Hi, the regional plant protection service is about to tender for spraying aircraft and I want us to bid. Their crews treat terraced orchards and wet fields that no tractor reaches, hours away from a mains socket. They want a petrol-electric spraying quadcopter that carries 16 litres, with 6.5 kW of continuous generator power on a 58 V system, since that's what their mechanics are trained on. Plan for 100 a year. It should be a middle-priced machine: not the cheapest bid, but price counts in the scoring.

They'll check every figure at acceptance. It must fly five minutes to the plot with a full tank, then spray at least 8 litres a minute through standard ISO 10625 tips, and work half an hour on one fill of petrol. If the engine stops, it has to come down under power, so allow 30 seconds of flight without it. It works on days of up to 40 °C, gets hosed down every evening and is put down hard: count on three times its full weight on the landing gear. One person folds it without tools, and folded it has to fit a load bed 1.3 m wide and 1.6 m long, under a cover 0.8 m high. Two people lift it, so no more than 50 kg dry. A district workshop must be able to change a broken arm with hand tools.

On our side we have the usual light-machinery shop: welding, presses, saws, a tube bender, lathes, mills, laser cutting, printers and a paint line. Regular suppliers do castings, mouldings of all kinds, composites, rubber, gears, circuit boards and coatings.

---

**What a full tank asks of the rotors**

I start from weight. There are 16 kg of liquid and 3.3 litres of petrol, 2.4 kg. My dry budget is 36 kg, but adding up the pieces in aluminium gives about 41 kg, so I size everything for 60 kg at take-off. That is 60 × 9.81 / 4 = 147 N on each rotor. For gusts and climbing I allow a peak of 250 N, which is 1.7 times hover.

Hover power falls as the disc grows. At 1,092 mm, hover takes 6.4 N m at 2,500 rpm, or 1.7 kW at each shaft. With motor and controller losses, all four draw about 7.6 kW. Rotors of 800 mm would fold smaller, but the ideal power rises as 1,092 / 800, by 36%, and the generator is fixed at 6.5 kW. The large rotors stay. Their centres are about 1,376 mm apart at blade height, which leaves 284 mm between neighbouring discs.

Even so, 7.6 kW plus 0.25 kW for pumps and electronics is 1.35 kW more than the generator gives. Carrying less liquid would break the brief, so a buffer battery fills the gap: 14 cells, 6 Ah, 51.8 V, 0.31 kWh. Five minutes with a full tank take 0.11 kWh. If the engine then stops, the remaining 0.20 kWh feed 7.85 kW for about 90 seconds. Once 7 litres are sprayed, the generator carries the aircraft alone and recharges the battery.

The motors are direct-drive outrunners of 95 rpm per volt, rated at 7 N m and 15 N m peak. Peak thrust takes 6.4 × 250 / 147 = 10.9 N m. That is 108 A in the phases, above the controller's continuous 100 A but within its 150 A peak.

**Liquid above, engine below**

The body is an octagon 426 mm across, made of two 2 mm plates 64 mm apart with the electrics between them. Both tanks stand on top and the generator set hangs underneath, between the legs, on four rubber-bushed posts. The other way up, the crew would fill a tank between the legs, and the silencers would blow out beside the rotors. The generator's lowest point is 134 mm above the ground.

The tanks' hoses have to pass the electrics. I put a walled well through the bay, open at the bottom, so a leak or spill runs past them. A 5 mm sponge squeezed into 3.4 mm seals it to the top plate. But the well opens above the engine, and leaking petrol would run onto the hot silencers. Before release it needs a tray that catches the petrol and a drain hose that leads it clear of engine and exhaust. Both still have to be worked out: the fuel pump, the engine's screws and two of its posts stand where the tray must lie, two hoses and two sensor leads come down through the well's opening, and the petrol must run off with the nose down too. The side panels have foam seals too, and each lead that enters the bay through its floor has its own grommet.

At peak thrust the bus carries 330 A. Two copper bars of 18 × 3 mm, fed near the middle, see 165 A in each half, or 3 A/mm² in the full section.

A radiator hangs under each front arm, 485 to 770 mm out. The disc begins 434 mm out, so the whole core stands in the downwash. Beside the engine it would depend on its fans alone.

**An arm that folds and still acts as one beam**

At peak thrust the arm's root collar sees 250 N × 0.72 m = 180 N m. I choose 50 × 1.5 mm tube in 6061-T6. Its weakest place is the 9 mm aerial-lead hole in each stub, 318 mm out: 166 N m gives 73 MPa there. Three times that at the hole's edge is still under the yield of 276 MPa. Fatigue there is still to be worked out; it may take a thicker stub. A 40 mm tube would see about 120 MPa there and yield at the hole's edge, and it would bend 13 mm at the motor instead of 7. Carbon tube would save weight, but a district workshop can saw and drill aluminium, so I accept the mass.

Two 5 mm dowels in each plate carry the root moment: 190 N m over 66 mm is 2.9 kN, or 1.4 kN a dowel and 144 MPa on the plate's edge. The M4 screws only clamp. Both plates and the root blocks must then share one hole pattern, so the holes are reamed after laser cutting.

The fold lies 444 mm out, where the moment is 134 N m. A threaded collar could close it, but grit gets into the thread and nobody sees a half-tight one. I use a hinge pin on one side and a hooked lever on the other. If the joint tips about its upper edge, 28 mm above the axis, pin and hook share 4.8 kN. That bends the 8 mm hinge pin to about 350 MPa, which calls for hardened stainless. The hook's 5° wedge locks itself, and 4 mm of spare travel takes up another 0.35 mm of wear. A sprung plunger keeps the lever shut. A second one holds the arm open or folded.

The front arms fold back by 120°. The rear pair would cross at that angle, so together they stop at 62°.

**Spraying from under the rotors**

A separate boom would have to fold as well. Instead, a lance under each motor carries two size 03 tips, in the downwash that drives the drops into the crop. Eight tips at 1.2 l/min and 3 bar take 9.6 l/min. Two diaphragm pumps of 5 l/min each serve one side.

**Making a hundred a year**

Plates and panels are laser-cut, and the arms' clamps, hinge halves and root blocks are milled from 6061-T6. Small brackets are printed in nylon. The tanks are rotationally moulded in polyethylene, which needs only a cheap mould but asks for rounded edges and an even wall.

The blades justify injection moulds, at 400 a year of each hand. Each weighs about 0.146 kg with its centre 0.23 m out, so it pulls 5.6 kN at 3,900 rpm. Narrow slits under the thick root let the glass-filled nylon cool without voids. A bronze bush and an 8 mm shoulder screw pass the pull to the hub. Whether warm, damp nylon lasts under it needs a long spin test.

The engine set, motor kits, controller boards, pumps, radiators and sensors are bought.

**Leads, hoses and the order of work**

Arm leads run inside the tubes, through a keyed plug at the fold. A coil behind the plug gives 110 mm of slack, of which folding takes 85 mm. Coolant and front spray hoses have loops that the fold draws out.

The bay is wired from above, then closed with the top plate. Next come the fuel tank, the generator set, the landing gear and the arms. Pumps, spray tank and battery go on from outside, and the propellers last. The price is that the top plate has no hatch: reaching the electrics means taking off the tanks.

**Against the brief**

- 16 litres and 58 V: met, the tank holds about 16.6 litres up to its neck. 6.5 kW: the generator set's rating, to be tested at 40 °C.
- Five minutes with a full tank, then 30 seconds without the engine: met by calculation. If the tank is kept full, the battery is flat after about 14 minutes. The generator alone can't carry that weight, so the flight controller must track the battery's charge and land the aircraft by itself at 40%, which a full tank reaches after about eight minutes. Of the 0.124 kWh left then, a descent of one minute takes 0.023, and the rest feeds 7.85 kW for 46 seconds without the engine. An aged pack gives less: one must be tested, and the limit raised if it falls short of 30. Below the limit it mustn't take off. It is to reckon the charge from the currents that the rectifier and the motor controllers send it and from the 0.25 kW that pumps and electronics take, and check it against the bus voltage. None of this is programmed yet.
- Leaking petrol kept off the exhaust: missed. The model doesn't have the tray and drain hose under the well yet.
- Spray rate: met, 9.6 l/min with ISO tips at 3 bar; the 8 asked for need only 2.1 bar.
- Half an hour on one fill: to be tested. At an assumed 0.6 kg/kWh, 2.4 kg last 37 minutes.
- 40 °C: to be tested. The radiators have little to spare, so their heat balance must be worked out first.
- Hosing down: missed, and to be tested once the bay is sealed. Water can seep past the aerials and clamps and down the stubs into the bay; the seals this needs aren't in the model yet. The motors draw air through and rely on varnish and the bearings' lips.
- Landing at three times the weight: not shown yet. On level ground a front foot takes up to 507 N. Times 0.134 m, from the middle of a foot to the farthest point of the bend, that gives 111 MPa in the 25 × 1.5 mm skid, against a yield of roughly 200. But flattening of the bend can double it: I have to work that out, and thicken the wall if need be. Stones are to be tested.
- Folded size: met, about 1.17 × 1.40 m and 723 mm high.
- Folding by one person without tools: met, a hand lever and two sprung knobs free each arm.
- 50 kg dry: met at about 41 kg by sum, to be weighed.
- Arm change with hand tools: met for the part that folds; a broken stub means taking off the tanks and the top plate. A front arm also means draining and bleeding the coolant, and moving the fans to the new arm, since their lead plugs in only inside the bay.
- Price: not costed; that must come before the bid.

Two more weak spots remain. The centre of mass lies 19 to 38 mm ahead of the middle, which puts up to 5.5% more on the front rotors: at most 6.8 N m in hover, close to the rated 7. If a heat run fails, they need stronger motors. The motor mounts' grip on the tubes is only estimated and needs a test.

design.py (build123d, millimetres) builds the pieces and their assembly, and ends with product, the parts list, where each made piece names the folder of its shop programs. Part 1 of 4:

FILE: design.py
"""Petrol-electric spraying quadcopter, 16 litres. The nose points to -y."""

import math
from collections import defaultdict
from functools import cache

from build123d import *


# Arms. Arm coordinates: x along the tube from the middle of the body, z square to it.
ARM_HEIGHT = 450
DIHEDRAL = 3
ARM_ANGLES = {"front left": 225, "front right": 315, "rear left": 135, "rear right": 45}
ARM_D = 50
ARM_WALL = 1.5
SOCKET_D = 50.2
SHOULDER_D = 46
SLEEVE_R = 28
BLEND_R = 8.5
LEAD_IN = 0.5
RELIEF_R = 0.5
STUB_SPAN = (200, 436)
TUBE_SPAN = (448, 972)
ROOT_X = 247
LEG_X = 318
FOLD_X = 444
HANGER_X = (506, 752)
HOSE_CLIP_X = 692
CRADLE_X = 811
MOTOR_X = 980

# Body
FRAME_HALF = 213
FRAME_FLAT = 138
FRAME_Z = 430
PLATE_T = 2
FRAME_GAP = 64
FLOOR_Z = FRAME_Z + PLATE_T
DECK_Z = FLOOR_Z + FRAME_GAP
PANEL_FACE = 211
PANEL_HALF = 136
PANEL_TABS = (-95, 0, 95)
TAB_W = 20
TAB_PLAY = 0.5
SEAL_T, SEAL_W, SEAL_SQUEEZE = 5, 5.5, 1.5  # foam round each panel
ROOT_DEPTH = 50
ROOT_HALF = 37
ROOT_FLANGE = 4
ROOT_COLLAR = 13
COLLAR_D = 58
ROOT_SCREWS = [(r, t) for r in (205, 233) for t in (-31, 31)]
ROOT_DOWELS = [(219, t) for t in (-31, 31)]
DOWEL_D, DOWEL_L, DOWEL_DEPTH = 5, 10, 7
DOWEL_HOLE = 5.03
DOWEL_POSITION = 0.05  # the zone in which each dowel hole's axis lies
ROOT_POCKET = (221, 38, 46, 5.5)  # middle, length, width and depth
WELL_PILLARS = [(-42, -74), (42, -74), (32, -180)]  # they hold the plates together on the well's seal
PILLARS = [(x, y) for x in (-104, 104) for y in (-45, 62)] + WELL_PILLARS
CAMERA_Z = 459
CAMERA_LAMP_X = 38
CAMERA_SCREWS = [(-20, 0), (20, 0)]
CAMERA_SEAT = 5
BUTTON_AT = (108, 466)
PILOT_AT = (-104, 463)

# Fold joint, from the plane where the halves meet
FOLD_ANGLE = 120
REAR_FOLD = 62  # how far both rear arms fold together
PIVOT_Y = 40
PIN_D = 8
FORK_L = 59
FORK_BACK = 20
FORK_WALL = 30
FORK_GAP = 38
FORK_SCREWS = (-49, -27)
KNUCKLE_L = 56
KNUCKLE_BLOCK = 26
KNUCKLE_SCREW = 38
SPACER_T = 1
CHEEK_HALF = 23.5
CHEEK_Y = -48
LATCH_Y = -40
LATCH_FLOOR = -28.5
LATCH_GAP = 29
LEVER_X = -45
CATCH_X = 14
LEVER_H = 28
LEVER_L = 141
LEVER_BACK = -14.5
LEVER_FRONT = 8.4
LEVER_TAIL = -5.5  # its inner face, which clears the radiator's hanger at the end of the reserve
LEVER_WINDOWS = [(16, -3), (45, -4)]
LEVER_WINDOW_D = 10
LEVER_ANGLE = 60
WEDGE_ANGLE = 5
WEDGE_RESERVE = 4  # travel left in the notch: it draws 0.35 to take up play, tolerance and wear
NOTCH_W = 9
BORE_CHAMFER = 1
PLUNGER_M, PLUNGER_PITCH, PLUNGER_THREAD = 8, 1, 8
PLUNGER_PIN, PLUNGER_TRAVEL = 5, 5
SAFETY_AT = (33, -1.5)  # the plunger under the lever, from the lever's pin
SAFETY_HOLE = (8, -0.9)  # diameter and offset: the lever has its whole reserve, and opens by one degree at most
SAFETY_RAMP = (8, 4.5)  # length and width, at 45 degrees
RAMP_TIP = 1  # how far its foot lies outside the lever
INDEX_R, INDEX_ANGLE = 15, 80  # the plunger on top of the fork, from the pivot
INDEX_HOLE = 5.2
EAR_Y = 62

# Clamps on the tube
CLAMP_HALF = 36.5
CLAMP_SCREW_Y = 31
CLAMP_GAP = 1
CLAMP_SEAT = 7
HEAD_ROOM = 8
BOLT_HOLE = 4.2
COAX_HOLE = 9
LEG_BORE = 25.2
CLAMP_FLAT = 30
LEG_CLAMP_W = 34
LEG_CLAMP_SCREWS = (-10, 10)
BOSS_D = 33
LEG_SOCKET_END = 68
LEG_BOLT_Z = -52
AERIAL_POST = 62
AERIAL_SEAT = 36
AERIAL_SCREW_Z = 46
HANGER_W = 12
HANGER_FOOT_Y = 45
HOSE_EYE = (20, -35)
HOSE_EYE_D = 11
HANGER_EYES = {HOSE_EYE_D: [(s * HOSE_EYE[0], -HOSE_EYE[1]) for s in (-1, 1)], 16: [(0, 38)]}
HANGER_FOOT = 5
KEEL_Z = -36
PINCH_Z = -31
PINCH_SEAT = 8
SLIT_W = 3

# Motor controller, from the middle of its cradle
CRADLE_L = 60
CRADLE_PINCH = (-16, 16)
CASE_SPAN = (-43, 104)
CASE_HALF = 30
CASE_Z = 31
CASE_ROOF = 52
CASE_TOP = 60
CASE_ROOM = (-36, 97, 24, 49)
CASE_SCREWS = [(x, y) for x in (-39.5, 100.5) for y in (-24, 24)]
CASE_SIDE_SCREWS = (-24, 24)
CASE_SIDE_Z = 37
FIN_COUNT = 8
FIN_PITCH = 6.5
FIN_GAP = 4.2
PHASE_Y = (-9, 0, 9)
PHASE_Z = 40.5
CASE_BEVEL = 4
FIN_END = 80
CASE_BAY = (32, 27)  # where the walls get thin, and the half width inside them
LEAD_HOLE = 22
GLAND_LEADS = {"plus": (0, -5, 6), "minus": (0, 5, 6), "signal": (-6.5, 0, 4), "lamp": (6.5, 0, 3)}  # x, y and diameter
GLAND_L = 11

# Motor and propeller, on the motor's axis
MOUNT_SPAN = (-68, 56)
MOUNT_PINCH = (-58, -42)
MOUNT_SLIT_END = -12  # under the lance holder's flange, so that the sleeve closes on the tube
MOUNT_PIN_X = -24
MOUNT_BORE = 48
MOUNT_SHELF = (26, 45, 6)  # half length, half width, thickness
LAMP_SOCKET = 32
MOTOR_Z = 31
MOTOR_D = 121
MOTOR_TOP = 81
MOTOR_SCREWS = [(x, y) for x in (-18, 18) for y in (-39, 39)]
PILOT_D = 36
PILOT_BORE = 36.1
BEARING_D, BEARING_OD, BEARING_W = 15, 32, 9  # 6002-2RS with C3 clearance
BEARING_Z = (31, 62)
PRELOAD_GAP = 1.6  # for the wave spring under the upper bearing
STATOR_D, STATOR_BORE, STATOR_Z, STATOR_H = 111, 44, 50, 15
SLOTS, POLES = 36, 42
YOKE_BORE = 117
BELL_Z = 72
BELL_VANES = 8
BELL_OUTLET = (65, 32, 5.5)  # radius of its middle, diameter and height
SPIGOT_D = 20
HUB_SCREWS = [(x, y) for x in (-11, 11) for y in (-11, 11)]
HUB_HALF = 15
HUB_LEAF = 4.4
HUB_WEB = 3
HUB_STRAP = 14.4
HUB_DISC = 48
HUB_BORE = 16
SPIGOT_DEPTH = 3.5
HUB_POST = 24
BLADE_PIVOT = 42
BLADE_PIVOTS = [(BLADE_PIVOT, 0), (-BLADE_PIVOT, 0)]
BLADE_Z = 103
BLADE_ROOT_T = 12
BLADE_EYE = 17
BLADE_BUSH_D = 12
BLADE_WASHER_T = 1.6
BLADE_FOLD = 90
HUB_GAP = BLADE_ROOT_T + 2 * BLADE_WASHER_T + SPACER_T
HUB_TOP = BLADE_Z + BLADE_ROOT_T / 2 + BLADE_WASHER_T
PROP_ANGLES = {"front left": 77, "front right": 89, "rear left": 88, "rear right": 93}
ANTICLOCKWISE = ("front left", "rear right")
# From the pivot: span, leading edge, trailing edge, pitch angle, thickness, edge thickness
BLADE_ROWS = [
    (12, 17, -17, 0, 11.8, 11), (20, 17.5, -17.5, 0, 11.4, 8), (30, 19, -21, 5, 10, 4), (43, 22, -27, 11, 8.4, 2.2),
    (58, 27, -35, 16, 7, 1.2), (76, 31, -41, 18.5, 6.4, 0.9), (97, 33, -45, 19, 6.1, 0.9), (122, 34, -46, 18.5, 6, 0.9),
    (150, 34, -45, 17, 6, 0.9), (180, 32, -41, 15, 6, 0.9), (215, 28, -35, 13, 6, 0.9), (255, 24, -29, 11, 5.9, 0.9),
    (300, 21, -25, 9.5, 5.6, 0.9), (345, 19, -23, 8.5, 5.2, 0.9), (390, 17, -21, 7.5, 4.6, 0.9), (430, 16, -19, 7, 4, 0.9),
    (460, 14, -17, 6.5, 3.3, 0.9), (484, 12, -14, 6, 2.7, 0.9), (504, 10, -10, 6, 2, 0.9),
]
BLADE_SLITS = {11.5: 5, 4: 5, -4: 5, -11.5: 4}  # y at the root, and the row at which each has run out
BLADE_SLIT_W, BLADE_SLIT_START, BLADE_SKIN = 2.4, 8, 3.5
BLADE_AXIS_Y = 2  # the sections turn about this line, which keeps the pull in the plane of the root
BLADE_EDGE_DRAFT = 3
BLADE_CAMBER = 0.035
LAMP_SCREW_X = 46
LENS_FLUTES = (8, 23.3, 6)  # count, radius and diameter

# Lance
LANCE_SCREWS = [(x, y) for x in (-16, 16) for y in (-10, 10)]
LANCE_FLANGE = 8
LANCE_PORT_Z = -80
LANCE_FLAT = 10
LANCE_SPAN = (-92, -222)
LANCE_D = 16
LANCE_WALL = 1.5
LANCE_THREAD = (1, 20)  # pitch and length
NOZZLE_FORK_Z = -48
NOZZLE_SPLAY = 30
ORIFICE_D = 1.1  # tip size 03 of ISO 10625, 1.2 l/min at 3 bar
HOLDER_POCKET = (18, 32)
G_EIGHTH = (9.73, 0.907)  # G1/8 port

# Radiator
RADIATOR_SPAN = (485, 770)
RADIATOR_HALF = 62
RADIATOR_TOP = -50
RADIATOR_CORE = 20
FAN_X = (569, 689)
FAN_S, FAN_T, FAN_PITCH = 120, 15, 105
RADIATOR_PORT = (495, 44, -103)
BLEED_AT = (764, 40, RADIATOR_TOP)  # on the outer header, which the dihedral makes the highest point

# Landing gear
LEG_D = 25
LEG_WALL = 1.5
LEG_BEND_R = 50
KNEE_Z = -127
SKID_X = 327
SKID_CORNER_Y = 430
FOOT_D = 50
FOOT_BORE = 24
FOOT_SPAN = (176, 338)
BAR_Z = 226
TEE_SEAT = 46
TEE_R = 16.5
BAR_BOLT = 20
TEE_SCREWS = [(y, z) for y in (-19, 19) for z in (-11, 11)]
RADAR_SCREWS = [(x, z) for x in (-22, 22) for z in (-20, 20)]

# Tanks
TANK_Z = 501
TANK_R = 12
TANK_WALL = 3
TANK_ROWS = [(513, 199, 129), (580, 196, 127), (653, 108, 70)]  # height, half width and half flat, inside the edge radius
TANK_SPLIT = -116
FUEL_ROOF = 618
SPRAY_NECK = (15, 116, 676, 716)  # y, thread, foot, top
FUEL_NECK = (-164, 60, 639, 665)
TANK_COVE = 2
NECK_SPIGOT = 9  # less than the thread
NECK_WALL = 7
NECK_FLANGE = 2
NECK_RELIEF = 7
NECK_ROOT = 2.2
NECK_CHAMFER = 2
SPRAY_CAP = (130, 37, 36)  # diameter, height, flutes
FUEL_CAP = (74, 25, 24)
CAP_WALL = 3.5
CAP_PITCH = 3
CAP_RELIEF = 5
CAP_VENT = 6
FLUTE_D = 8
GASKET_T = 2.5
GASKET_SQUEEZE = 0.5
SPRAY_BOSSES = [(-165, -70), (165, -70), (-82, 119), (82, 119)]
FUEL_BOSSES = [(s * x, y) for s in (-1, 1) for x, y in ((124, -190), (120, -143))]  # beside the rectifier
SUMP_D, SUMP_R, SUMP_DRAFT = 54, 6, 3
SPRAY_SUMP = (0, -71, TANK_Z - 30)  # at the front wall, since it sprays nose down
FUEL_SUMP = (0, -159, TANK_Z - 18)
SPRAY_LEVEL = (0, -23, TANK_Z)
FUEL_LEVEL = (50, -159, TANK_Z)
SPRAY_TAIL, FUEL_TAIL = (9, 18), (5, 14)  # bore of the hose, and length
MAT_SQUEEZE = 1
BOSS_HOLE = 14
BOTTLE_AT = (-244, -40, 438)
BOTTLE_D = 50
BOTTLE_PINCH = (-32, 5, 122)
BOTTLE_SCREWS = [(-32, 450), (32, 450), (-32, 480), (32, 480)]

# Generator set
CRADLE_Z = 368
CRADLE_T = 3
CRADLE_PLAN = (112, -200, 66)
POSTS = [(-45, -95), (45, -95), (-92, 48), (92, 48)]
BUSH_T = 8
BUSH_SQUEEZE = 1
BUSH_HOLE = 16
ENGINE_Y = -25
ENGINE_SCREWS = [(x, y) for x in (-38, 38) for y in (-30, 30)]
CYLINDER_Z = -53
SILENCER_AT = (88, -85)
INTAKE_Z = -96
FILTER_DROOP = 11
RECTIFIER = (218, 86, 54)
RECTIFIER_Y = -156
RECTIFIER_SCREWS = [(x, y) for x in (-96, 96) for y in (-30, 4)]
FUEL_PUMP_AT = (0, -90)
COOLANT_PUMP_AT = (0, 34)
COOLANT_FEED_Y = 48
COOLANT_RETURN_Y, COOLANT_FILL_Y = 17, 32
HEAD_OUTLET = ((121, -30, CYLINDER_Z), (0.6, -0.7, 0.4))
HEAD_BIGHT = (310, -55, 345)  # corner of the slack in the hose from each head to its radiator
PUMP_FEET = [(-14, 0), (14, 0)]

# Inside and under the body
WELL = [(-30, -190), (68, -190), (68, -128), (30, -128), (30, -6), (-30, -6)]  # walls off sumps, hoses and sensors from the electrics
WELL_R, WELL_WALL, WELL_RIM = 12, 1.5, 6
WELL_SEAL_T, WELL_SEAL_GAP = 5, 3.4
WELL_DRAIN = (-62, 48, 100)  # y, width and length
BUSBAR = (142, 18, 3)
BUSBAR_Y = {"plus": 16, "minus": 40}
BUSBAR_LIFT = 10
TERMINAL_PITCH, TERMINAL_COUNT = 18, 7
BUSBAR_SCREWS = [(-66, 0), (66, 0)]
BLOCK_AT = (0, sum(BUSBAR_Y.values()) / 2)
BLOCK_SCREWS = [(-45, 0), (45, 0)]
BOARD = (150, 72, 1.6)
BOARD_AT = (0, 96)
BOARD_R = 5
BOARD_LIFT = 8
BOARD_SCREWS = [(x, y) for x in (-69, 69) for y in (-30, 30)]
PLUGS = {"left lamp": (-36, -29), "left fan": (-36, -18), "pilot lamp": (-36, -7), "pilot": (-36, 5), "receiver": (-36, 17),
         "front left": (-55, -29), "converter in": (-55, -17), "converter out": (-55, -4), "left pump": (-55, 9), "rear left": (-55, 19), "backup": (-55, 29),
         "feed": (36, -28), "right lamp": (36, -16), "right fan": (36, -6),
         "front right": (55, -29), "run": (55, -19), "engine": (52, 7), "right pump": (55, -7), "rear right": (55, 19)}
CONTACTOR_AT = (150, 0)
PRECHARGER_AT = (187, -30)
CONVERTER_AT = (-150, 0)
BACKUP_AT = (-164, 56)
RECEIVER_AT = (0, 160)
UNIT_FEET = [(0, -18), (0, 18)]
MODULE = (30, 50, 14)
COIL_FUSE_AT = (116, -14)
LINK_AERIALS = [(-118, 190), (118, 190)]
LINK_THREAD = (8, 0.75, 8)  # diameter, pitch and length
BREATHER_AT = (-134, -56)
ALTIMETER_AT = (178, 40)
ALTIMETER_FEET = [(0, -28), (0, 28)]
FOOT_T = 3
CLINCH_HOLE = {4: 5.4, 5: 6.4}
SPRAY_PUMP_AT = (135, 100)
SPRAY_PUMP_Z = -28
SPRAY_PUMP_FEET = [(-14, -33), (-14, 33)]
METER_AT = (18, 100)
METER_FEET = [(0, -26), (0, 26)]
METER_INLET = (18, -20, -22)
BATTERY = (164, 76, 80)
BATTERY_Y = 172
BATTERY_GAP = 4
BATTERY_PAD = 6
BATTERY_PAD_X = -10
BATTERY_SOCKET = (62, 150)
BATTERY_SOCKET_D = 30
BATTERY_PLUG_D = 22
TRAY_T = 1.5
TRAY_BEND_R = 2
TRAY_LIP = 14
TRAY_WING = 22
TRAY_SCREWS = [(x, y) for x in (-97, 97) for y in (-24, 20)]
LEAD_WAYS = {  # each lead has a grommet of its own size
    8: {"generator plus": (-54, -38), "generator minus": (-54, -60)},
    4.5: {"engine": (74, -80), "left pump": (-122, 41), "right pump": (122, 41)},
    3: {"spray level": (48, -38), "fuel level": (48, -60), "radar": (134, -84), "front left": (-154, -96), "front right": (154, -96),
        "meter": (90, 88), "altimeter": (141, 40), "compass": (194, 73)},
}
GROMMET_HOLE = 14  # lugs and plugs pass it
LEAD_BUSH_D = 7
CABLE_CLAMP_X = 402
CABLE_CLAMP_T = 6
ARM_PLUG = (32, 14)
ARM_PLUG_X = (394, 420, 436)  # back of the socket, joint, back of the plug
ARM_PLUG_NOSE = 11
ARM_LEADS = {"plus": (-9, 180), "minus": (9, 0), "signal": (0, 90)}  # y at the plug, and angle in the coil
ARM_COIL = (520, 15, 70, 3)  # start, radius, pitch and turns: it gives 110 mm, and the fold takes 85

PITCH = {3: 0.5, 4: 0.7, 5: 0.8, 6: 1}
THREAD = {3: 9, 4: 9.5}  # depth of blind threads
CLEAR = {3: 3.4, 4: 4.5, 5: 5.5, 6: 6.6}
X, Y, Z = Vector(1, 0, 0), Vector(0, 1, 0), Vector(0, 0, 1)
UP = (Align.CENTER, Align.CENTER, Align.MIN)
DOWN = (Align.CENTER, Align.CENTER, Align.MAX)
CUT = Mode.SUBTRACT


# ---------------------------------------------------------------- features

def facing(point, way):
    """A place at the point whose z looks that way."""
    return Plane(origin=point, z_dir=way).location


def rod(points, way, d, length, mode=Mode.ADD):
    """Cylinders that start at the points and run that way."""
    with Locations(*[facing(p, way) for p in points]):
        Cylinder(d / 2, length, align=UP, mode=mode)


def hole(points, way, d, depth):
    rod(points, way, d, depth, CUT)


def tapped(points, way, m, depth):
    """Blind threads, drilled two pitches deeper."""
    hole(points, way, m, depth)
    hole(points, way, m - PITCH[m], depth + 2 * PITCH[m])


def socket(point, way, d, depth):
    """A bore with a lead-in."""
    hole([point], way, d, depth)
    with Locations(facing(point, way)):
        Cone(d / 2 + LEAD_IN, d / 2, LEAD_IN, align=UP, mode=CUT)


def block(xs, ys, zs, mode=Mode.ADD):
    with Locations((sum(xs) / 2, sum(ys) / 2, sum(zs) / 2)):
        Box(abs(xs[1] - xs[0]), abs(ys[1] - ys[0]), abs(zs[1] - zs[0]), mode=mode)


def level(points, z):
    return [(x, y, z) for x, y in points]


def about(centre, points):
    return [(centre[0] + x, centre[1] + y) for x, y in points]


def turned(point, angle):
    c, s = math.cos(math.radians(angle)), math.sin(math.radians(angle))
    return point[0] * c - point[1] * s, point[0] * s + point[1] * c


def joined(runs):
    """A face from arcs (three points) and corners (one point), with lines between them."""
    edges = []
    for run, after in zip(runs, runs[1:] + runs[:1]):
        if len(run) == 3:
            edges.append(Edge.make_three_point_arc(*run))
        if (run[-1] - after[0]).length > 1e-6:
            edges.append(Edge.make_line(run[-1], after[0]))
    face = Face(Wire(edges))
    return face if face.normal_at().Z > 0 else -face


def outline(*points):
    """A polygon through (x, y) or (x, y, corner radius)."""
    at, runs = [Vector(p[0], p[1]) for p in points], []
    for k, p in enumerate(points):
        if len(p) == 2:
            runs.append([at[k]])
            continue
        a, b = (at[k - 1] - at[k]).normalized(), (at[(k + 1) % len(at)] - at[k]).normalized()
        half = math.acos(a.dot(b)) / 2
        leg = p[2] / math.tan(half)
        runs.append([at[k] + a * leg, at[k] + (a + b).normalized() * (p[2] / math.sin(half) - p[2]), at[k] + b * leg])
    return joined(runs)


def belt(*wheels):
    """The taut outline round circles (x, y, radius), taken anticlockwise."""
    leaves = [math.atan2(b[1] - a[1], b[0] - a[0]) - math.acos((a[2] - b[2]) / math.dist(a[:2], b[:2]))
              for a, b in zip(wheels, wheels[1:] + wheels[:1])]
    runs = []
    for k, (x, y, r) in enumerate(wheels):
        start, sweep = leaves[k - 1], (leaves[k] - leaves[k - 1]) % math.tau
        runs.append([Vector(x + r * math.cos(start + sweep * f), y + r * math.sin(start + sweep * f)) for f in ((0, 0.5, 1) if r else (0,))])
    return joined(runs)


def spun(*points, mode=Mode.ADD):
    """A profile of (radius, z) revolved about z."""
    revolve(Plane.XZ * outline(*points), Axis.Z, mode=mode)


def blend(height):
    """The fillet between a sleeve and a flat face, with its centre at that height above the sleeve's axis, for the quadrant +x +y."""
    centre = Vector(math.sqrt((SLEEVE_R + BLEND_R) ** 2 - height ** 2), height)
    return centre, centre.normalized() * SLEEVE_R


def wing(reach, half):
    """A flat-sided ear on a sleeve, toward +x, blended into it."""
    centre, touch = blend(half + BLEND_R)
    foot = Vector(centre.X, half)
    arc = [foot, centre + (foot + touch - 2 * centre).normalized() * BLEND_R, touch]
    return joined([[Vector(reach, -half)], [Vector(reach, half)], arc, [Vector()], [Vector(p.X, -p.Y) for p in arc[::-1]]])


def shelf(half, under, top):
    """A flat shelf on top of a sleeve, blended into it."""
    centre, touch = blend(under - BLEND_R)
    foot = Vector(centre.X, under)
    arc = [touch, centre + (foot + touch - 2 * centre).normalized() * BLEND_R, foot]
    right = [arc, [Vector(half, under)], [Vector(half, top)]]
    return joined([[Vector()], *right, *[[Vector(-p.X, p.Y) for p in run[::-1]] for run in right[::-1]]])


def octagon(half, flat, r=None):
    return outline(*[(*turned((half, s * flat), a), *([r] if r else [])) for a in (0, 90, 180, 270) for s in (-1, 1)])


def ring(d, bore, length):
    with BuildPart() as part:
        with BuildSketch():
            Circle(d / 2)
            Circle(bore / 2, mode=CUT)
        extrude(amount=length)
    return part.part


def arm_frame(angle):
    return Pos(0, 0, ARM_HEIGHT) * Rot(0, 0, angle) * Rot(0, -DIHEDRAL, 0)


def spot(frame, *point):
    return (frame * Pos(*point)).position


def heading(frame, way):
    return spot(frame, *way) - frame.position


ROOT_SCREW_PLACES = [turned(p, a) for a in ARM_ANGLES.values() for p in ROOT_SCREWS]
ROOT_DOWEL_PLACES = [turned(p, a) for a in ARM_ANGLES.values() for p in ROOT_DOWELS]
BAY_UNITS = {"Contactor": CONTACTOR_AT, "Precharger": PRECHARGER_AT, "Converter": CONVERTER_AT, "Backup converter": BACKUP_AT, "Receiver": RECEIVER_AT}
WAYS = {name: at for ways in LEAD_WAYS.values() for name, at in ways.items()}
TERMINALS = [((k - (TERMINAL_COUNT - 1) / 2) * TERMINAL_PITCH, 0) for k in range(TERMINAL_COUNT)]
UNIT_SCREWS = about(ALTIMETER_AT, ALTIMETER_FEET) + about(METER_AT, METER_FEET) + [
    (s * x, y) for s in (-1, 1) for x, y in about(SPRAY_PUMP_AT, SPRAY_PUMP_FEET)]
CLINCH_NUTS = about((0, BATTERY_Y), TRAY_SCREWS) + UNIT_SCREWS
ROOT_LEVEL = (arm_frame(0) * Pos(ROOT_X, 0, 0)).inverse()


# ---------------------------------------------------------------- body

def body_plate():
    """What both plates share."""
    with BuildSketch() as plan:
        add(octagon(FRAME_HALF, FRAME_FLAT, 6))
        with PolarLocations(PANEL_FACE - PLATE_T / 2, 4):
            with Locations(*[(0, t) for t in PANEL_TABS]):
                Rectangle(PLATE_T + TAB_PLAY, TAB_W + 2 * TAB_PLAY, mode=CUT)
        with Locations(*ROOT_SCREW_PLACES, *PILLARS):
            Circle(CLEAR[4] / 2, mode=CUT)
        with Locations(*ROOT_DOWEL_PLACES):
            Circle(DOWEL_HOLE / 2, mode=CUT)
    return plan.sketch


def make_bottom_plate():
    with BuildPart() as plate:
        with BuildSketch():
            add(body_plate())
            for d, places in (
                (BUSH_HOLE, POSTS),
                (GROMMET_HOLE, [*SPRAY_BOSSES, *FUEL_BOSSES, *WAYS.values(), BREATHER_AT]),
                (BATTERY_SOCKET_D + 0.5, [BATTERY_SOCKET]),
                (LINK_THREAD[0] + 0.4, LINK_AERIALS),
                (CLINCH_HOLE[4], CLINCH_NUTS),
                (CLEAR[3], about(BOARD_AT, BOARD_SCREWS)),
                (CLEAR[4], [*about(BLOCK_AT, BLOCK_SCREWS), *[p for at in BAY_UNITS.values() for p in about(at, UNIT_FEET)]]),
            ):
                with Locations(*places):
                    Circle(d / 2, mode=CUT)
            with Locations((0, WELL_DRAIN[0])):
                RectangleRounded(*WELL_DRAIN[1:], 8, mode=CUT)
        extrude(amount=PLATE_T)
    return plate.part


def deck_windows():
    """Openings for the sumps and level sensors. All four lead into the well"""
    with BuildSketch() as windows:
        with Locations(SPRAY_SUMP[:2], FUEL_SUMP[:2]):
            Circle(SUMP_D / 2 + 2)
        with Locations(SPRAY_LEVEL[:2], FUEL_LEVEL[:2]):
            Circle(15)
    return windows.sketch


def make_top_plate():
    with BuildPart() as plate:
        with BuildSketch():
            add(body_plate())
            add(deck_windows(), mode=CUT)
            with Locations(*SPRAY_BOSSES, *FUEL_BOSSES):
                Circle(CLEAR[5] / 2, mode=CUT)
        extrude(amount=PLATE_T)
    return plate.part


def make_tank_mat():
    """Closed-cell NBR sponge, which bears petrol."""
    with BuildPart() as mat:
        with BuildSketch():
            add(octagon(200, 66, 10))
            add(deck_windows(), mode=CUT)
            for x, y, w, h in ((-143, 12, 66, 100), (143, 12, 66, 100), (0, 122, 196, 62)):
                with Locations((x, y)):
                    RectangleRounded(w, h, 10, mode=CUT)
            with Locations(*PILLARS):
                Circle(5, mode=CUT)
            with Locations(*SPRAY_BOSSES, *FUEL_BOSSES):
                Circle(14, mode=CUT)
        extrude(amount=TANK_Z - DECK_Z - PLATE_T + MAT_SQUEEZE)
    return mat.part


def well_band(inner, outer):
    """The band between two distances from the well's inside."""
    with BuildSketch() as band:
        for by, mode in ((outer, Mode.ADD), (inner, CUT)):
            add(offset(outline(*[(x, y, WELL_R) for x, y in WELL]), by, mode=Mode.PRIVATE) if by else outline(*[(x, y, WELL_R) for x, y in WELL]), mode=mode)
    return band.sketch


def make_well():
    """Bonded to the bottom plate and sealed to the top plate. What leaks, or is spilt between the tanks, falls through it to the ground."""
    height = FRAME_GAP - WELL_SEAL_GAP
    with BuildPart() as well:
        extrude(well_band(0, WELL_WALL), amount=height)
        extrude(well_band(-WELL_RIM + WELL_WALL, WELL_WALL), amount=WELL_WALL)
        extrude(Pos(0, 0, height) * well_band(0, WELL_RIM), amount=-WELL_WALL)
    return well.part


def make_well_seal():
    """Closed-cell NBR sponge of grade 2B1, which bears petrol and is soft enough for the thin plates to squeeze."""
    with BuildPart() as seal:
        extrude(well_band(0, WELL_RIM), amount=WELL_SEAL_T)
    return seal.part


SEAL_LOW, SEAL_HIGH = -SEAL_SQUEEZE, FRAME_GAP + SEAL_SQUEEZE
SEAL_OUTLINE = [(-PANEL_HALF - 3, SEAL_LOW), (PANEL_HALF + 3, SEAL_LOW), (PANEL_HALF + 0.7, SEAL_HIGH), (-PANEL_HALF - 0.7, SEAL_HIGH)]
SEAL_WINDOW = [(s * (PANEL_HALF - SEAL_W), y, 4) for s, y in ((-1, SEAL_LOW + SEAL_W), (1, SEAL_LOW + SEAL_W), (1, SEAL_HIGH - SEAL_W), (-1, SEAL_HIGH - SEAL_W))]


def make_panel_seal():
    """A frame of closed-cell NBR sponge on the inside of a panel. It presses on both plates, and on the root blocks' flanges, which lean by the dihedral."""
    with BuildPart() as seal:
        with BuildSketch():
            add(outline(*SEAL_OUTLINE))
            add(outline(*SEAL_WINDOW), mode=CUT)
        extrude(amount=SEAL_T)
    return seal.part


def panel(holes):
    """A wall of the body, keyed into both plates. Its y is the height above the bottom plate."""
    with BuildPart() as wall:
        with BuildSketch():
            with Locations((0, FRAME_GAP / 2)):
                Rectangle(2 * PANEL_HALF, FRAME_GAP)
                with Locations(*[(t, 0) for t in PANEL_TABS]):
                    Rectangle(TAB_W, FRAME_GAP + 2 * PLATE_T)
            for x, z, d in holes:
                with Locations((x, z - FLOOR_Z)):
                    Circle(d / 2, mode=CUT)
        extrude(amount=PLATE_T)
    return wall.part


def make_plain_panel():
    return panel([])


def make_left_panel():
    return panel([(y - BOTTLE_AT[1], z, CLEAR[4]) for y, z in BOTTLE_SCREWS])


def make_nose_panel():
    return panel([(*BUTTON_AT, 22.4), (*PILOT_AT, 5.3), *[(x, CAMERA_Z, GROMMET_HOLE) for x in (-CAMERA_LAMP_X, 0, CAMERA_LAMP_X)],
                  *[(x, CAMERA_Z + z, CLINCH_HOLE[4]) for x, z in CAMERA_SCREWS]])


def make_camera_housing():
    """Its z points forward from the nose panel."""
    with BuildPart() as housing:
        with BuildSketch():
            add(outline((-52, -15, 12), (52, -15, 12), (52, 14, 6), (42, 27, 6), (-42, 27, 6), (-52, 14, 6)))
        extrude(amount=28, taper=3)
        fillet(housing.edges().group_by(Axis.Z)[-1], 2)
        with BuildSketch(Plane.YZ):
            add(outline((15, 0), (32, 0), (30, 24, 4), (23, 33, 2), (15, 33, 2)))
        extrude(amount=26, both=True)
        rod([(0, 0, 0)], Z, 24, 31)
        hole([(s * CAMERA_LAMP_X, 0, 12) for s in (-1, 1)], Z, 20.5, 20)
        hole([(0, 0, 9)], Z, 16.5, 25)
        for d, depth in ((GROMMET_HOLE, 14), (GROMMET_HOLE + 5, 2.5)):
            hole([(x, 0, 0) for x in (-CAMERA_LAMP_X, 0, CAMERA_LAMP_X)], Z, d, depth)
        hole(level(CAMERA_SCREWS, 0), Z, CLEAR[4] + 0.3, CAMERA_SEAT)
        hole(level(CAMERA_SCREWS, CAMERA_SEAT), Z, HEAD_ROOM + 0.4, 30)
    return housing.part


def make_root_block():
    """Origin on the arm's axis, in the outer face; the top and bottom are level."""
    with BuildPart() as root:
        with BuildSketch(Plane.YZ):
            Rectangle(2 * ROOT_HALF, 80)
            with Locations(*[(s * (SLEEVE_R + 21), 2) for s in (-1, 1)]):
                RectangleRounded(40, 36, BLEND_R, mode=CUT)
        extrude(amount=-ROOT_DEPTH)
        block((-ROOT_FLANGE, 0), (-50, 50), (-40, 40))
        with Locations(ROOT_LEVEL):
            block((150, 300), (-60, 60), (FLOOR_Z, DECK_Z), Mode.INTERSECT)
        rod([(0, 0, 0)], X, COLLAR_D, ROOT_COLLAR)
        socket((ROOT_COLLAR, 0, 0), -X, SOCKET_D, ROOT_X + ROOT_COLLAR - STUB_SPAN[0])
        hole([(0, 0, 0)], -X, SHOULDER_D, ROOT_DEPTH)
        hole([(ROOT_COLLAR / 2, -40, 0)], Y, 4, 80)
        with Locations(ROOT_LEVEL):
            for z, way in ((DECK_Z, -Z), (FLOOR_Z, Z)):
                tapped(level(ROOT_SCREWS, z), way, 4, THREAD[4])
                hole(level(ROOT_DOWELS, z), way, DOWEL_D, DOWEL_DEPTH + 1.5)
        with BuildSketch(Plane(ROOT_LEVEL * Pos(ROOT_POCKET[0], 0, DECK_Z))):
            RectangleRounded(*ROOT_POCKET[1:3], 6)
        extrude(amount=-ROOT_POCKET[3], mode=CUT)
    return root.part


def make_bottle_bracket():
    """Origin under the bottle; the panel lies toward +x."""
    wall = -PANEL_FACE - BOTTLE_AT[0]
    with BuildPart() as bracket:
        block((wall - 7, wall - 3), (-14, 14), (-3, 126))
        block((wall - 8, wall), (-38, 38), (2, 50))
        for z, height in ((-3, 12), (118, 8)):
            rod([(0, 0, z)], Z, BOTTLE_D + 5, height)
        block((BOTTLE_PINCH[0] - 4, -BOTTLE_D / 2), (-11, BOTTLE_PINCH[1]), (118, 126))
        hole([(0, 0, 0)], Z, BOTTLE_D + 0.6, 118)
        hole([(0, 0, 118)], Z, BOTTLE_D, 8)
        block((-40, 0), (-1, 1), (118, 126), CUT)
        hole([BOTTLE_PINCH], -Y, 3.8, BOTTLE_PINCH[1])
        hole([BOTTLE_PINCH], -Y, 2.8, 16)
        hole([(0, 0, -3)], Z, 20, 3)
        hole([(wall, y, z - BOTTLE_AT[2]) for y, z in BOTTLE_SCREWS], -X, 2.8, 8)
    return bracket.part


# ---------------------------------------------------------------- tanks

def tank_core(front):
    """The faceted body that a tank's rounded skin is wrapped round."""
    with BuildPart() as core:
        loft([Pos(0, 0, z) * octagon(half, flat) for z, half, flat in TANK_ROWS], ruled=True)
        side = -1 if front else 1
        split(bisect_by=Plane(origin=(0, TANK_SPLIT + side * (TANK_R + 0.5), TANK_ROWS[0][0]), z_dir=turned_up(side)))
        if front:
            split(bisect_by=Plane.XY.offset(FUEL_ROOF), keep=Keep.BOTTOM)
    return core.part


def turned_up(side):
    """The normal of the wall between the tanks, with its draft."""
    return (0, side * math.cos(math.radians(1)), -math.sin(math.radians(1)))


def wrapped(core, r):
    return core.solid().offset_3d([], r, kind=Kind.ARC)


@cache
def tank_body(front, inset=0):
    y, d, foot, _ = FUEL_NECK if front else SPRAY_NECK
    roof = FUEL_ROOF + 2 if front else TANK_ROWS[-1][0]
    r = d / 2 + 2 - inset
    with BuildPart() as body:
        add(wrapped(tank_core(front), TANK_R - inset))
        if front:
            with BuildPart(mode=Mode.PRIVATE) as step:
                loft([Pos(0, y, z) * outline((-w, -front_y), (w, -front_y), (w, 30), (-w, 30))
                      for z, w, front_y in ((560, 58, 31), (roof, 55, 30))], ruled=True)
            add(wrapped(step.part, TANK_R - inset))
            fillet(body.edges(Select.NEW), TANK_COVE + inset)
        with BuildPart(mode=Mode.PRIVATE) as collar:
            spun((0, roof), (r, roof), (r, foot - inset, 3.5 - inset), (0, foot - inset))
        add(Pos(0, y, 0) * collar.part)
        fillet(body.edges(Select.NEW), TANK_COVE + inset)
        *at, low = FUEL_SUMP if front else SPRAY_SUMP
        with BuildPart(mode=Mode.PRIVATE) as sump:
            wall = [(SUMP_D / 2 - inset + (z - TANK_Z) * math.tan(math.radians(SUMP_DRAFT)), z) for z in (low + inset, TANK_Z + 2 * TANK_WALL)]
            spun((0, wall[0][1]), (*wall[0], SUMP_R - inset), wall[1], (0, wall[1][1]))
        add(Pos(*at) * sump.part)
        fillet(body.edges(Select.NEW), TANK_COVE + inset)
    return body.part


SPRAY_PORTS = [*level(SPRAY_BOSSES, TANK_Z), SPRAY_SUMP, SPRAY_LEVEL]
FUEL_PORTS = [*level(FUEL_BOSSES, TANK_Z), FUEL_SUMP, FUEL_LEVEL]


def tank(front, ports):
    y, d, foot, _ = FUEL_NECK if front else SPRAY_NECK
    with BuildPart() as shell:
        add(tank_body(front))
        add(tank_body(front, TANK_WALL), mode=CUT)
        hole([(0, y, foot)], -Z, d - NECK_SPIGOT, 2 * TANK_WALL)
        hole(ports, Z, BOSS_HOLE, 2 * TANK_WALL)
    return shell.part


def make_spray_tank():
    return tank(False, SPRAY_PORTS)


def make_fuel_tank():
    return tank(True, FUEL_PORTS)


def filler_neck(d, foot, top):
    """Spin-welded onto the tank's collar, at z = 0. The thread runs out in a relief."""
    bore, spigot, height, root = d / 2 - NECK_WALL, (d - NECK_SPIGOT) / 2, top - foot, d / 2 - NECK_ROOT
    with BuildPart() as neck:
        spun((bore, -TANK_WALL), (spigot, -TANK_WALL), (spigot, 0), (d / 2, 0), (d / 2, NECK_FLANGE), (root, NECK_FLANGE), (root, NECK_RELIEF), (d / 2, NECK_RELIEF),
             (d / 2, height - NECK_CHAMFER), (d / 2 - NECK_CHAMFER, height), (bore, height))
    return neck.part


def make_spray_neck():
    return filler_neck(*SPRAY_NECK[1:])


def make_fuel_neck():
    return filler_neck(*FUEL_NECK[1:])


def cap_outside(d, height):
    rim = CAP_WALL - height
    return [(d / 2 - 8, CAP_WALL), (d / 2 - 2, CAP_WALL, 3), (d / 2, rim + 6), (d / 2, rim)]


def cap_flutes(d, count):
    return [turned((d / 2 + 1, 0), 360 * k / count) for k in range(count)]


def cap(d, height, flutes, neck):
    """A fluted screw cap with a hole for its vent valve; origin in the middle of the inside of its roof."""
    rim = CAP_WALL - height
    with BuildPart() as lid:
        spun((CAP_VENT / 2, 0), (CAP_VENT / 2, CAP_WALL), *cap_outside(d, height), (neck / 2, rim), (neck / 2, 0))
        hole(level(cap_flutes(d, flutes), rim), Z, FLUTE_D, height)
    return lid.part


def make_spray_cap():
    return cap(*SPRAY_CAP, SPRAY_NECK[1])


def make_fuel_cap():
    return cap(*FUEL_CAP, FUEL_NECK[1])


def make_spray_gasket():
    return ring(SPRAY_NECK[1] + 0.4, SPRAY_NECK[1] - 18, GASKET_T + GASKET_SQUEEZE)


def make_fuel_gasket():
    return ring(FUEL_NECK[1] + 0.4, FUEL_NECK[1] - 18, GASKET_T + GASKET_SQUEEZE)


# ---------------------------------------------------------------- arms and folds

PEG_HOLE = {3: 3.1, 4: 4.1}  # for the tips of the screws that clock a bonded sleeve on its tube, each to 0.12 degrees
TRIM_HOLE = 3.6  # leaves 0.7 degrees each way to set the motor upright before its mount is clamped
STUB_HOLES = [(ROOT_X + ROOT_COLLAR / 2, (0, s, 0), PEG_HOLE[4]) for s in (-1, 1)] + [(LEG_X, (0, 0, 1), COAX_HOLE)] + [
    (FOLD_X + x, (0, 0, s), PEG_HOLE[3]) for x in FORK_SCREWS for s in (-1, 1)]
TUBE_HOLES = [(FOLD_X + KNUCKLE_SCREW, (0, 0, s), PEG_HOLE[3]) for s in (-1, 1)] + [
    (CRADLE_X, (0, 0, 1), LEAD_HOLE), (MOTOR_X + MOUNT_PIN_X, (0, 1, 0), TRIM_HOLE)]


def arm_tube(span, holes):
    with BuildPart() as tube:
        with BuildSketch(Plane.YZ.offset(span[0])):
            Circle(ARM_D / 2)
            Circle(ARM_D / 2 - ARM_WALL, mode=CUT)
        extrude(amount=span[1] - span[0])
        for x, way, d in holes:
            hole([(x, 0, 0)], way, d, ARM_D)
    return tube.part


def make_stub_tube():
    return arm_tube(STUB_SPAN, STUB_HOLES)


def make_arm_tube():
    return arm_tube(TUBE_SPAN, TUBE_HOLES)


def make_cable_clamp():
    """A rubber disc that seals the stub and grips the socket into which the arm's leads plug."""
    with BuildPart() as disc:
        with BuildSketch():
            Circle(ARM_D / 2 - ARM_WALL + 0.5)
            RectangleRounded(ARM_PLUG[0] - 1, ARM_PLUG[1] - 1, 5.5, mode=CUT)
        extrude(amount=CABLE_CLAMP_T)
    return disc.part


def index_at(fold):
    """Where the fork's plunger stands on the knuckle's lug when the arm is folded that far."""
    return about((0, PIVOT_Y), [turned((INDEX_R, 0), INDEX_ANGLE - fold)])[0]


INDEX_HOLES = [index_at(fold) for fold in (0, REAR_FOLD, FOLD_ANGLE)]
PLUNGERS = [index_at(0), *about((LEVER_X, LATCH_Y), [SAFETY_AT])]


def cable_way(way, length):
    """The bore through a joint face, chamfered for the leads."""
    hole([(0, 0, 0)], way, SHOULDER_D, length)
    with Locations(facing((0, 0, 0), way)):
        Cone(SHOULDER_D / 2 + BORE_CHAMFER, SHOULDER_D / 2, BORE_CHAMFER, align=UP, mode=CUT)


def make_hinge_fork():
    """The fixed half of a fold. It is the same above and below, so turned over it serves the left side."""
    with BuildPart() as fork:
        with BuildSketch(Plane.YZ):
            Circle(SLEEVE_R)
            add(wing(-CHEEK_Y, CHEEK_HALF), rotation=180)
        extrude(amount=-FORK_L)
        with BuildSketch():
            add(outline((-FORK_BACK, 0), (0, 0), (0, FORK_WALL), (10, FORK_WALL, 5), (10, EAR_Y, 7), (-2, EAR_Y, 8), (-FORK_BACK, PIVOT_Y + 4, 16)))
        extrude(amount=SLEEVE_R, both=True)
        block((-FORK_L, 20), (FORK_WALL, EAR_Y), (-FORK_GAP / 2, FORK_GAP / 2), CUT)
        block((-FORK_L, 0), (CHEEK_Y, LATCH_FLOOR), (-LATCH_GAP / 2, LATCH_GAP / 2), CUT)
        socket((-FORK_L, 0, 0), X, SOCKET_D, STUB_SPAN[1] - FOLD_X + FORK_L)
        cable_way(-X, FORK_L)
        hole(level(PLUNGERS, -40), Z, PLUNGER_M, 80)
        hole([(0, PIVOT_Y, -40), (LEVER_X, LATCH_Y, -40)], Z, PIN_D, 80)
        hole([(x, 0, -40) for x in FORK_SCREWS], Z, 3, 80)
    return fork.part


def make_hinge_knuckle():
    """The folding half. Its lug has a hole for the plunger in each position, and its heel meets the fork's wall when the arm is folded."""
    heel = PIVOT_Y - FORK_WALL + turned((INDEX_R, 0), INDEX_ANGLE + FOLD_ANGLE)[1]
    half = FORK_GAP / 2 - SPACER_T
    with BuildPart() as knuckle:
        rod([(0, 0, 0)], X, 2 * SLEEVE_R, KNUCKLE_L)
        with BuildSketch(Plane.YZ):
            add(wing(-CHEEK_Y, CHEEK_HALF), rotation=180)
            add(wing(PIVOT_Y - 8, half))
        extrude(amount=KNUCKLE_BLOCK)
        with BuildSketch():
            add(belt((-3, PIVOT_Y - 3, 5), (KNUCKLE_BLOCK, PIVOT_Y - 8, 0), (*INDEX_HOLES[1], 5.5), (*INDEX_HOLES[0], heel), (-3.5, PIVOT_Y + 2, 5)))
        extrude(amount=half, both=True)
        block((0, KNUCKLE_L), (CHEEK_Y, LATCH_FLOOR), (-LATCH_GAP / 2, LATCH_GAP / 2), CUT)
        socket((KNUCKLE_L, 0, 0), -X, SOCKET_D, FOLD_X + KNUCKLE_L - TUBE_SPAN[0])
        cable_way(X, KNUCKLE_L)
        hole(level(INDEX_HOLES, -half), Z, INDEX_HOLE, 2 * half)
        hole([(0, PIVOT_Y, -40), (CATCH_X, LATCH_Y, -40)], Z, PIN_D, 80)
        hole([(KNUCKLE_SCREW, 0, -40)], Z, 3, 80)
    return knuckle.part

def make_lock_lever():
    """Origin on its pin. The notch's outer flank is an eccentric arc: a self-locking wedge that draws the halves together.
    As it shuts, a ramp pushes the safety plunger down, which then springs into a hole. Both faces have the ramp, for left and right."""
    catch = CATCH_X - LEVER_X
    centre = Vector(0, catch * math.tan(math.radians(WEDGE_ANGLE)))
    radius = (Vector(catch, 0) - centre).length + PIN_R - NOTCH_W / 2
    notch = Edge.make_three_point_arc(*[(math.sqrt(radius ** 2 - (y - centre.Y) ** 2), y) for y in (-WEDGE_RESERVE, 4, 12)])
    heel = turned((-9, LATCH_FLOOR - LATCH_Y - 3), LEVER_ANGLE)
    with BuildPart() as lever:
        with BuildSketch() as plan:
            add(belt((0, 0, 7), (*heel, 3), (0, -7, 4), (20, LEVER_BACK, 0), (20, LEVER_FRONT, 0)))
            add(outline((20, LEVER_BACK), (catch + 34, LEVER_BACK, 40), (LEVER_L, LEVER_TAIL - 4), (LEVER_L, LEVER_TAIL), (catch + 34, LEVER_TAIL, 12),
                        (catch + 14, 6, 6), (40, LEVER_FRONT), (20, LEVER_FRONT)))
            SlotArc(notch, NOTCH_W, mode=CUT)
            fillet([v for v in plan.vertices() if v.Y > 4 and abs(v.X - catch) < NOTCH_W], 1.5)
            Circle(PIN_D / 2, mode=CUT)
            with Locations((SAFETY_AT[0], SAFETY_AT[1] + SAFETY_HOLE[1])):
                Circle(SAFETY_HOLE[0] / 2, mode=CUT)
            with Locations(*LEVER_WINDOWS):
                Circle(LEVER_WINDOW_D / 2, mode=CUT)
        extrude(amount=LEVER_H / 2, both=True)
        length, width = SAFETY_RAMP
        for s in (-1, 1):
            with BuildSketch(Plane(origin=(SAFETY_AT[0], LEVER_FRONT + RAMP_TIP, s * LEVER_H / 2), x_dir=X, z_dir=-Z * s)):
                SlotCenterToCenter(length, 2 * (width + RAMP_TIP))
            extrude(amount=width + RAMP_TIP / 2, taper=45, mode=CUT)
        with BuildSketch(Plane.XZ):
            add(outline((-20, -20), (LEVER_L - 48, -20), (LEVER_L, -3), (LEVER_L, 3), (LEVER_L - 48, 20), (-20, 20)))
        extrude(amount=20, both=True, mode=Mode.INTERSECT)
    return lever.part


PIN_HEAD = [(6, 5), (6.5, 4.5)]
PIN_FLATS = 11
PIN_THREAD = 11.5
PIN_R = PIN_D / 2 - 0.02


def relieved(shank):
    """A ground shank whose last step is a shoulder, with a round relief under that shoulder."""
    *before, (r, z), shoulder = shank
    return [*before, (r, z - 2 * RELIEF_R), (r - RELIEF_R, z - 2 * RELIEF_R, RELIEF_R), (r - RELIEF_R, z, RELIEF_R), shoulder]


def pin_shank(length):
    return [(PIN_R - 0.4, -length), (PIN_R, 0.4 - length), (PIN_R, 0), (PIN_HEAD[1][0], 0)]


def sleeve_pin(length):
    """A hardened, headed pin, closed by an M5 screw in its end."""
    with BuildPart() as pin:
        spun((0, -length), *relieved(pin_shank(length)), *PIN_HEAD[::-1], (0, PIN_HEAD[0][1]))
        for s in (-1, 1):
            block((s * PIN_FLATS / 2, s * 8), (-8, 8), (1, 5), CUT)
        tapped([(0, 0, -length)], Z, 5, PIN_THREAD)
    return pin.part


def make_hinge_pin():
    return sleeve_pin(2 * SLEEVE_R)


def make_lever_pin():
    return sleeve_pin(2 * CHEEK_HALF)


# ---------------------------------------------------------------- clamps

def half_clamp(section, width):
    """Half of a split clamp, above the tube's axis."""
    with BuildPart() as half:
        with BuildSketch(Plane.YZ):
            add(section)
            Circle(ARM_D / 2, mode=CUT)
        extrude(amount=width / 2, both=True)
    return half.part


def clamp_screws(xs, z):
    return [(x, s * CLAMP_SCREW_Y, z) for x in xs for s in (-1, 1)]


def sunk_screws(xs):
    hole(clamp_screws(xs, 0), Z, CLEAR[4], 40)
    hole(clamp_screws(xs, CLAMP_SEAT), Z, HEAD_ROOM, 40)


def round_cap(width, xs):
    lip = CLAMP_GAP / 2
    with BuildPart() as top:
        add(half_clamp(belt((-CLAMP_HALF, lip, 0), (CLAMP_HALF, lip, 0), (CLAMP_HALF - 3, 8, 3), (0, 1, SLEEVE_R), (3 - CLAMP_HALF, 8, 3)), width))
        sunk_screws(xs)
    return top.part


def make_hanger_cap():
    return round_cap(HANGER_W, [0])


def make_leg_cap():
    return round_cap(LEG_CLAMP_W, LEG_CLAMP_SCREWS)


def socket_clamp(end, seat):
    """A half clamp with a socket for a 25 mm tube, square to the arm."""
    side = [(CLAMP_HALF, CLAMP_GAP / 2), (CLAMP_HALF, 14, 6), (BOSS_D / 2 + BLEND_R, CLAMP_FLAT)]
    with BuildPart() as clamp:
        add(half_clamp(outline(*side, *[(-p[0], *p[1:]) for p in side[::-1]]), LEG_CLAMP_W))
        rod([(0, 0, CLAMP_FLAT)], Z, BOSS_D, end - CLAMP_FLAT)
        socket((0, 0, end), -Z, LEG_BORE, end - seat)
    return clamp.part


def make_leg_socket():
    with BuildPart() as clamp:
        add(socket_clamp(LEG_SOCKET_END, CLAMP_FLAT))
        tapped(clamp_screws(LEG_CLAMP_SCREWS, CLAMP_GAP / 2), Z, 4, THREAD[4])
        hole([(-20, 0, -LEG_BOLT_Z)], X, BOLT_HOLE, 40)
    return clamp.part


def make_aerial_cap():
    with BuildPart() as clamp:
        add(socket_clamp(AERIAL_POST, AERIAL_SEAT))
        sunk_screws(LEG_CLAMP_SCREWS)
        hole([(0, 0, 0)], Z, COAX_HOLE, AERIAL_POST)
        hole([(0, 0, AERIAL_SCREW_Z)], -Y, 3, 20)
    return clamp.part


def make_radiator_hanger():
    """Drawn like the other half clamps, foot up; it hangs turned over."""
    foot = -RADIATOR_TOP
    side = [(CLAMP_HALF, CLAMP_GAP / 2), (CLAMP_HALF, 15, 6), (30, 28, 12), (30, foot - HANGER_FOOT, 5.5), (54, foot - HANGER_FOOT, 2), (54, foot)]
    with BuildPart() as hanger:
        add(half_clamp(outline(*side, *[(-p[0], *p[1:]) for p in side[::-1]]), HANGER_W))
        for d, places in HANGER_EYES.items():
            hole([(-HANGER_W, y, z) for y, z in places], X, d, 2 * HANGER_W)
        tapped(clamp_screws([0], CLAMP_GAP / 2), Z, 4, THREAD[4])
        hole([(0, s * HANGER_FOOT_Y, foot) for s in (-1, 1)], -Z, CLEAR[4], 6)
    return hanger.part


def keeled_sleeve():
    return belt((0, 0, SLEEVE_R), (-13, KEEL_Z + 2, 2), (13, KEEL_Z + 2, 2))


def pinch(xs, span):
    """A slit through the keel, drawn shut by M4 screws."""
    with BuildSketch(Plane.XY.offset(KEEL_Z)) as slit:
        SlotCenterToCenter(span[1] - span[0], SLIT_W)
    extrude(Pos(sum(span) / 2, 0, 0) * slit.sketch, amount=-KEEL_Z - 20, mode=CUT)
    hole([(x, 0, PINCH_Z) for x in xs], -Y, 4, 30)
    hole([(x, 0, PINCH_Z) for x in xs], Y, CLEAR[4], 30)
    hole([(x, PINCH_SEAT, PINCH_Z) for x in xs], Y, HEAD_ROOM, 30)


# ---------------------------------------------------------------- motor controller

def make_controller_cradle():
    floor = CASE_Z - PLATE_T
    with BuildPart() as cradle:
        with BuildSketch(Plane.YZ):
            add(keeled_sleeve())
            add(shelf(CASE_HALF + 3.5, floor - 3, CASE_SIDE_Z + 5))
        extrude(amount=CRADLE_L / 2, both=True)
        block((-CRADLE_L, CRADLE_L), (-CASE_HALF - 0.1, CASE_HALF + 0.1), (floor, 60), CUT)
        socket((CRADLE_L / 2, 0, 0), -X, SOCKET_D, CRADLE_L)
        hole([(0, 0, 0)], Z, LEAD_HOLE, 40)
        hole([(x, -40, CASE_SIDE_Z) for x in CASE_SIDE_SCREWS], Y, CLEAR[3], 80)
        pinch(CRADLE_PINCH, (-CRADLE_L, CRADLE_L))
    return cradle.part


def case_plan():
    return outline(*[(x, y, 4) for x, y in ((CASE_SPAN[0], -CASE_HALF), (CASE_SPAN[1], -CASE_HALF), (CASE_SPAN[1], CASE_HALF), (CASE_SPAN[0], CASE_HALF))])


FIN_SLOTS = [(-34.5 + k * FIN_PITCH, FIN_GAP) for k in range(FIN_COUNT)] + [(19, 6), (64, 6), (75, FIN_GAP)]


def make_controller_case():
    x0, x1, half, roof = CASE_ROOM
    with BuildPart() as case:
        extrude(Pos(0, 0, CASE_Z) * case_plan(), amount=CASE_TOP - CASE_Z)
        with BuildSketch(Plane.YZ):
            for s in (-1, 1):
                add(outline((s * (CASE_HALF - CASE_BEVEL), CASE_TOP), (s * (CASE_HALF + 1), CASE_TOP - CASE_BEVEL - 1), (s * (CASE_HALF + 1), CASE_TOP)))
        extrude(amount=120, both=True, mode=CUT)
        for x, gap in FIN_SLOTS:
            block((x - gap / 2, x + gap / 2), (-40, 40), (CASE_ROOF, CASE_TOP), CUT)
        block((FIN_END, 120), (-40, 40), (CASE_ROOF, CASE_TOP), CUT)
        with BuildSketch(Plane.XY.offset(CASE_Z)):
            with Locations(((x0 + x1) / 2, 0)):
                RectangleRounded(x1 - x0, 2 * half, 5.5)
            with Locations(((CASE_BAY[0] + x1 - 6) / 2, 0)):
                RectangleRounded(x1 - 6 - CASE_BAY[0], 2 * CASE_BAY[1], 5.5)
        extrude(amount=roof - CASE_Z, mode=CUT)
        tapped(level(CASE_SCREWS, CASE_Z), Z, 3, THREAD[3])
        hole([(x, -40, CASE_SIDE_Z) for x in CASE_SIDE_SCREWS], Y, 3, 80)
        hole([(CASE_SPAN[1], y, PHASE_Z) for y in PHASE_Y], -X, LEAD_BUSH_D, 10)
    return case.part


def make_controller_floor():
    with BuildPart() as floor:
        with BuildSketch():
            add(case_plan())
            Circle(LEAD_HOLE / 2, mode=CUT)
            with Locations(*CASE_SCREWS):
                Circle(CLEAR[3] / 2, mode=CUT)
        extrude(amount=PLATE_T)
    return floor.part


# ---------------------------------------------------------------- motor

def make_motor_mount():
    (x0, x1), (length, width, thickness) = MOUNT_SPAN, MOUNT_SHELF
    with BuildPart() as mount:
        with BuildSketch(Plane.YZ.offset(x0)):
            Circle(SLEEVE_R)
        extrude(amount=x1 - x0)
        with BuildSketch(Plane.YZ.offset(x0)):
            add(keeled_sleeve())
        extrude(amount=length - x0)
        with BuildSketch(Plane.YZ):
            add(shelf(width, MOTOR_Z - thickness, MOTOR_Z))
        extrude(amount=length, both=True)
        socket((x0, 0, 0), X, SOCKET_D, TUBE_SPAN[1] - MOTOR_X - x0)
        socket((x1, 0, 0), -X, SOCKET_D, LAMP_SOCKET)
        hole([(x0, 0, 0)], X, MOUNT_BORE, x1 - x0)
        socket((0, 0, MOTOR_Z), -Z, PILOT_BORE, 16)
        hole(level(MOTOR_SCREWS, MOTOR_Z), -Z, CLEAR[4], 7)
        tapped(level(LANCE_SCREWS, KEEL_Z), Z, 3, THREAD[3])
        hole([(MOUNT_PIN_X, 0, 0)], Y, 3, 40)
        hole([(LAMP_SCREW_X, -40, 0)], Y, 3, 80)
        pinch(MOUNT_PINCH, (x0 - 10, MOUNT_SLIT_END))
    return mount.part


BASE_FLOOR = MOTOR_Z + 6
BASE_RIM = MOTOR_Z + 13
BASE_R = 59
TOWER_TOP = BEARING_Z[1] + BEARING_W
BASE_HUB = 25
BASE_NOTCH = 24
BASE_VENTS = [turned((41, 0), a) for a in (-36, 0, 36, 90, 144, 180, 216, 270)]
VENT_D = 22
SEAT_R = BEARING_OD / 2 - 0.01
BASE_UNDERSIDE = [(PILOT_D / 2 - 0.4, MOTOR_Z - 2), (PILOT_D / 2, MOTOR_Z - 1.6), (PILOT_D / 2, MOTOR_Z), (BASE_R - 3, MOTOR_Z), (BASE_R, MOTOR_Z + 3)]
BASE_TOWER = [(STATOR_BORE / 2 - LEAD_IN, TOWER_TOP), (STATOR_BORE / 2, TOWER_TOP - LEAD_IN), (STATOR_BORE / 2, STATOR_Z), (BASE_HUB, STATOR_Z),
              (BASE_HUB, BASE_RIM), (BASE_R, BASE_RIM)]
LOWER_SEAT = [(SEAT_R + LEAD_IN, MOTOR_Z - 2), (SEAT_R, MOTOR_Z - 2 + LEAD_IN), (SEAT_R, BEARING_Z[0] + BEARING_W), (14, BEARING_Z[0] + BEARING_W)]
SLIP_R = BEARING_OD / 2 + 0.005  # the lower bearing locates the rotor; the upper one floats on a wave spring
SPRING_Z = BEARING_Z[1] - PRELOAD_GAP
UPPER_SEAT = [(SLIP_R + LEAD_IN, TOWER_TOP), (SLIP_R, TOWER_TOP - LEAD_IN), (SLIP_R, SPRING_Z), (14, SPRING_Z)]


def make_motor_base():
    with BuildPart() as base:
        spun(*BASE_UNDERSIDE, *BASE_TOWER[::-1], *UPPER_SEAT, *LOWER_SEAT[::-1])
        with BuildSketch(Plane.XY.offset(BASE_FLOOR)):
            Circle(BASE_R - 2.5)
            Circle(BASE_HUB, mode=CUT)
            with Locations((-BASE_R, 0)):
                Rectangle(20, BASE_NOTCH)
        extrude(amount=BASE_RIM - BASE_FLOOR, mode=CUT)
        hole(level(BASE_VENTS, MOTOR_Z), Z, VENT_D, BASE_FLOOR - MOTOR_Z)
        hole(level(MOTOR_SCREWS, MOTOR_Z), Z, 4, BASE_FLOOR - MOTOR_Z)
    return base.part


BELL_LIP = BELL_Z - 4
BELL_POCKET = BELL_Z + 6.5
BELL_INSIDE = [(YOKE_BORE / 2 - 2, BELL_LIP), (YOKE_BORE / 2 - 2, BELL_Z), (BEARING_D / 2 + 0.3, BELL_Z), (BEARING_D / 2 - 0.01, BELL_Z + 0.3),
               (BEARING_D / 2 - 0.01, MOTOR_TOP)]
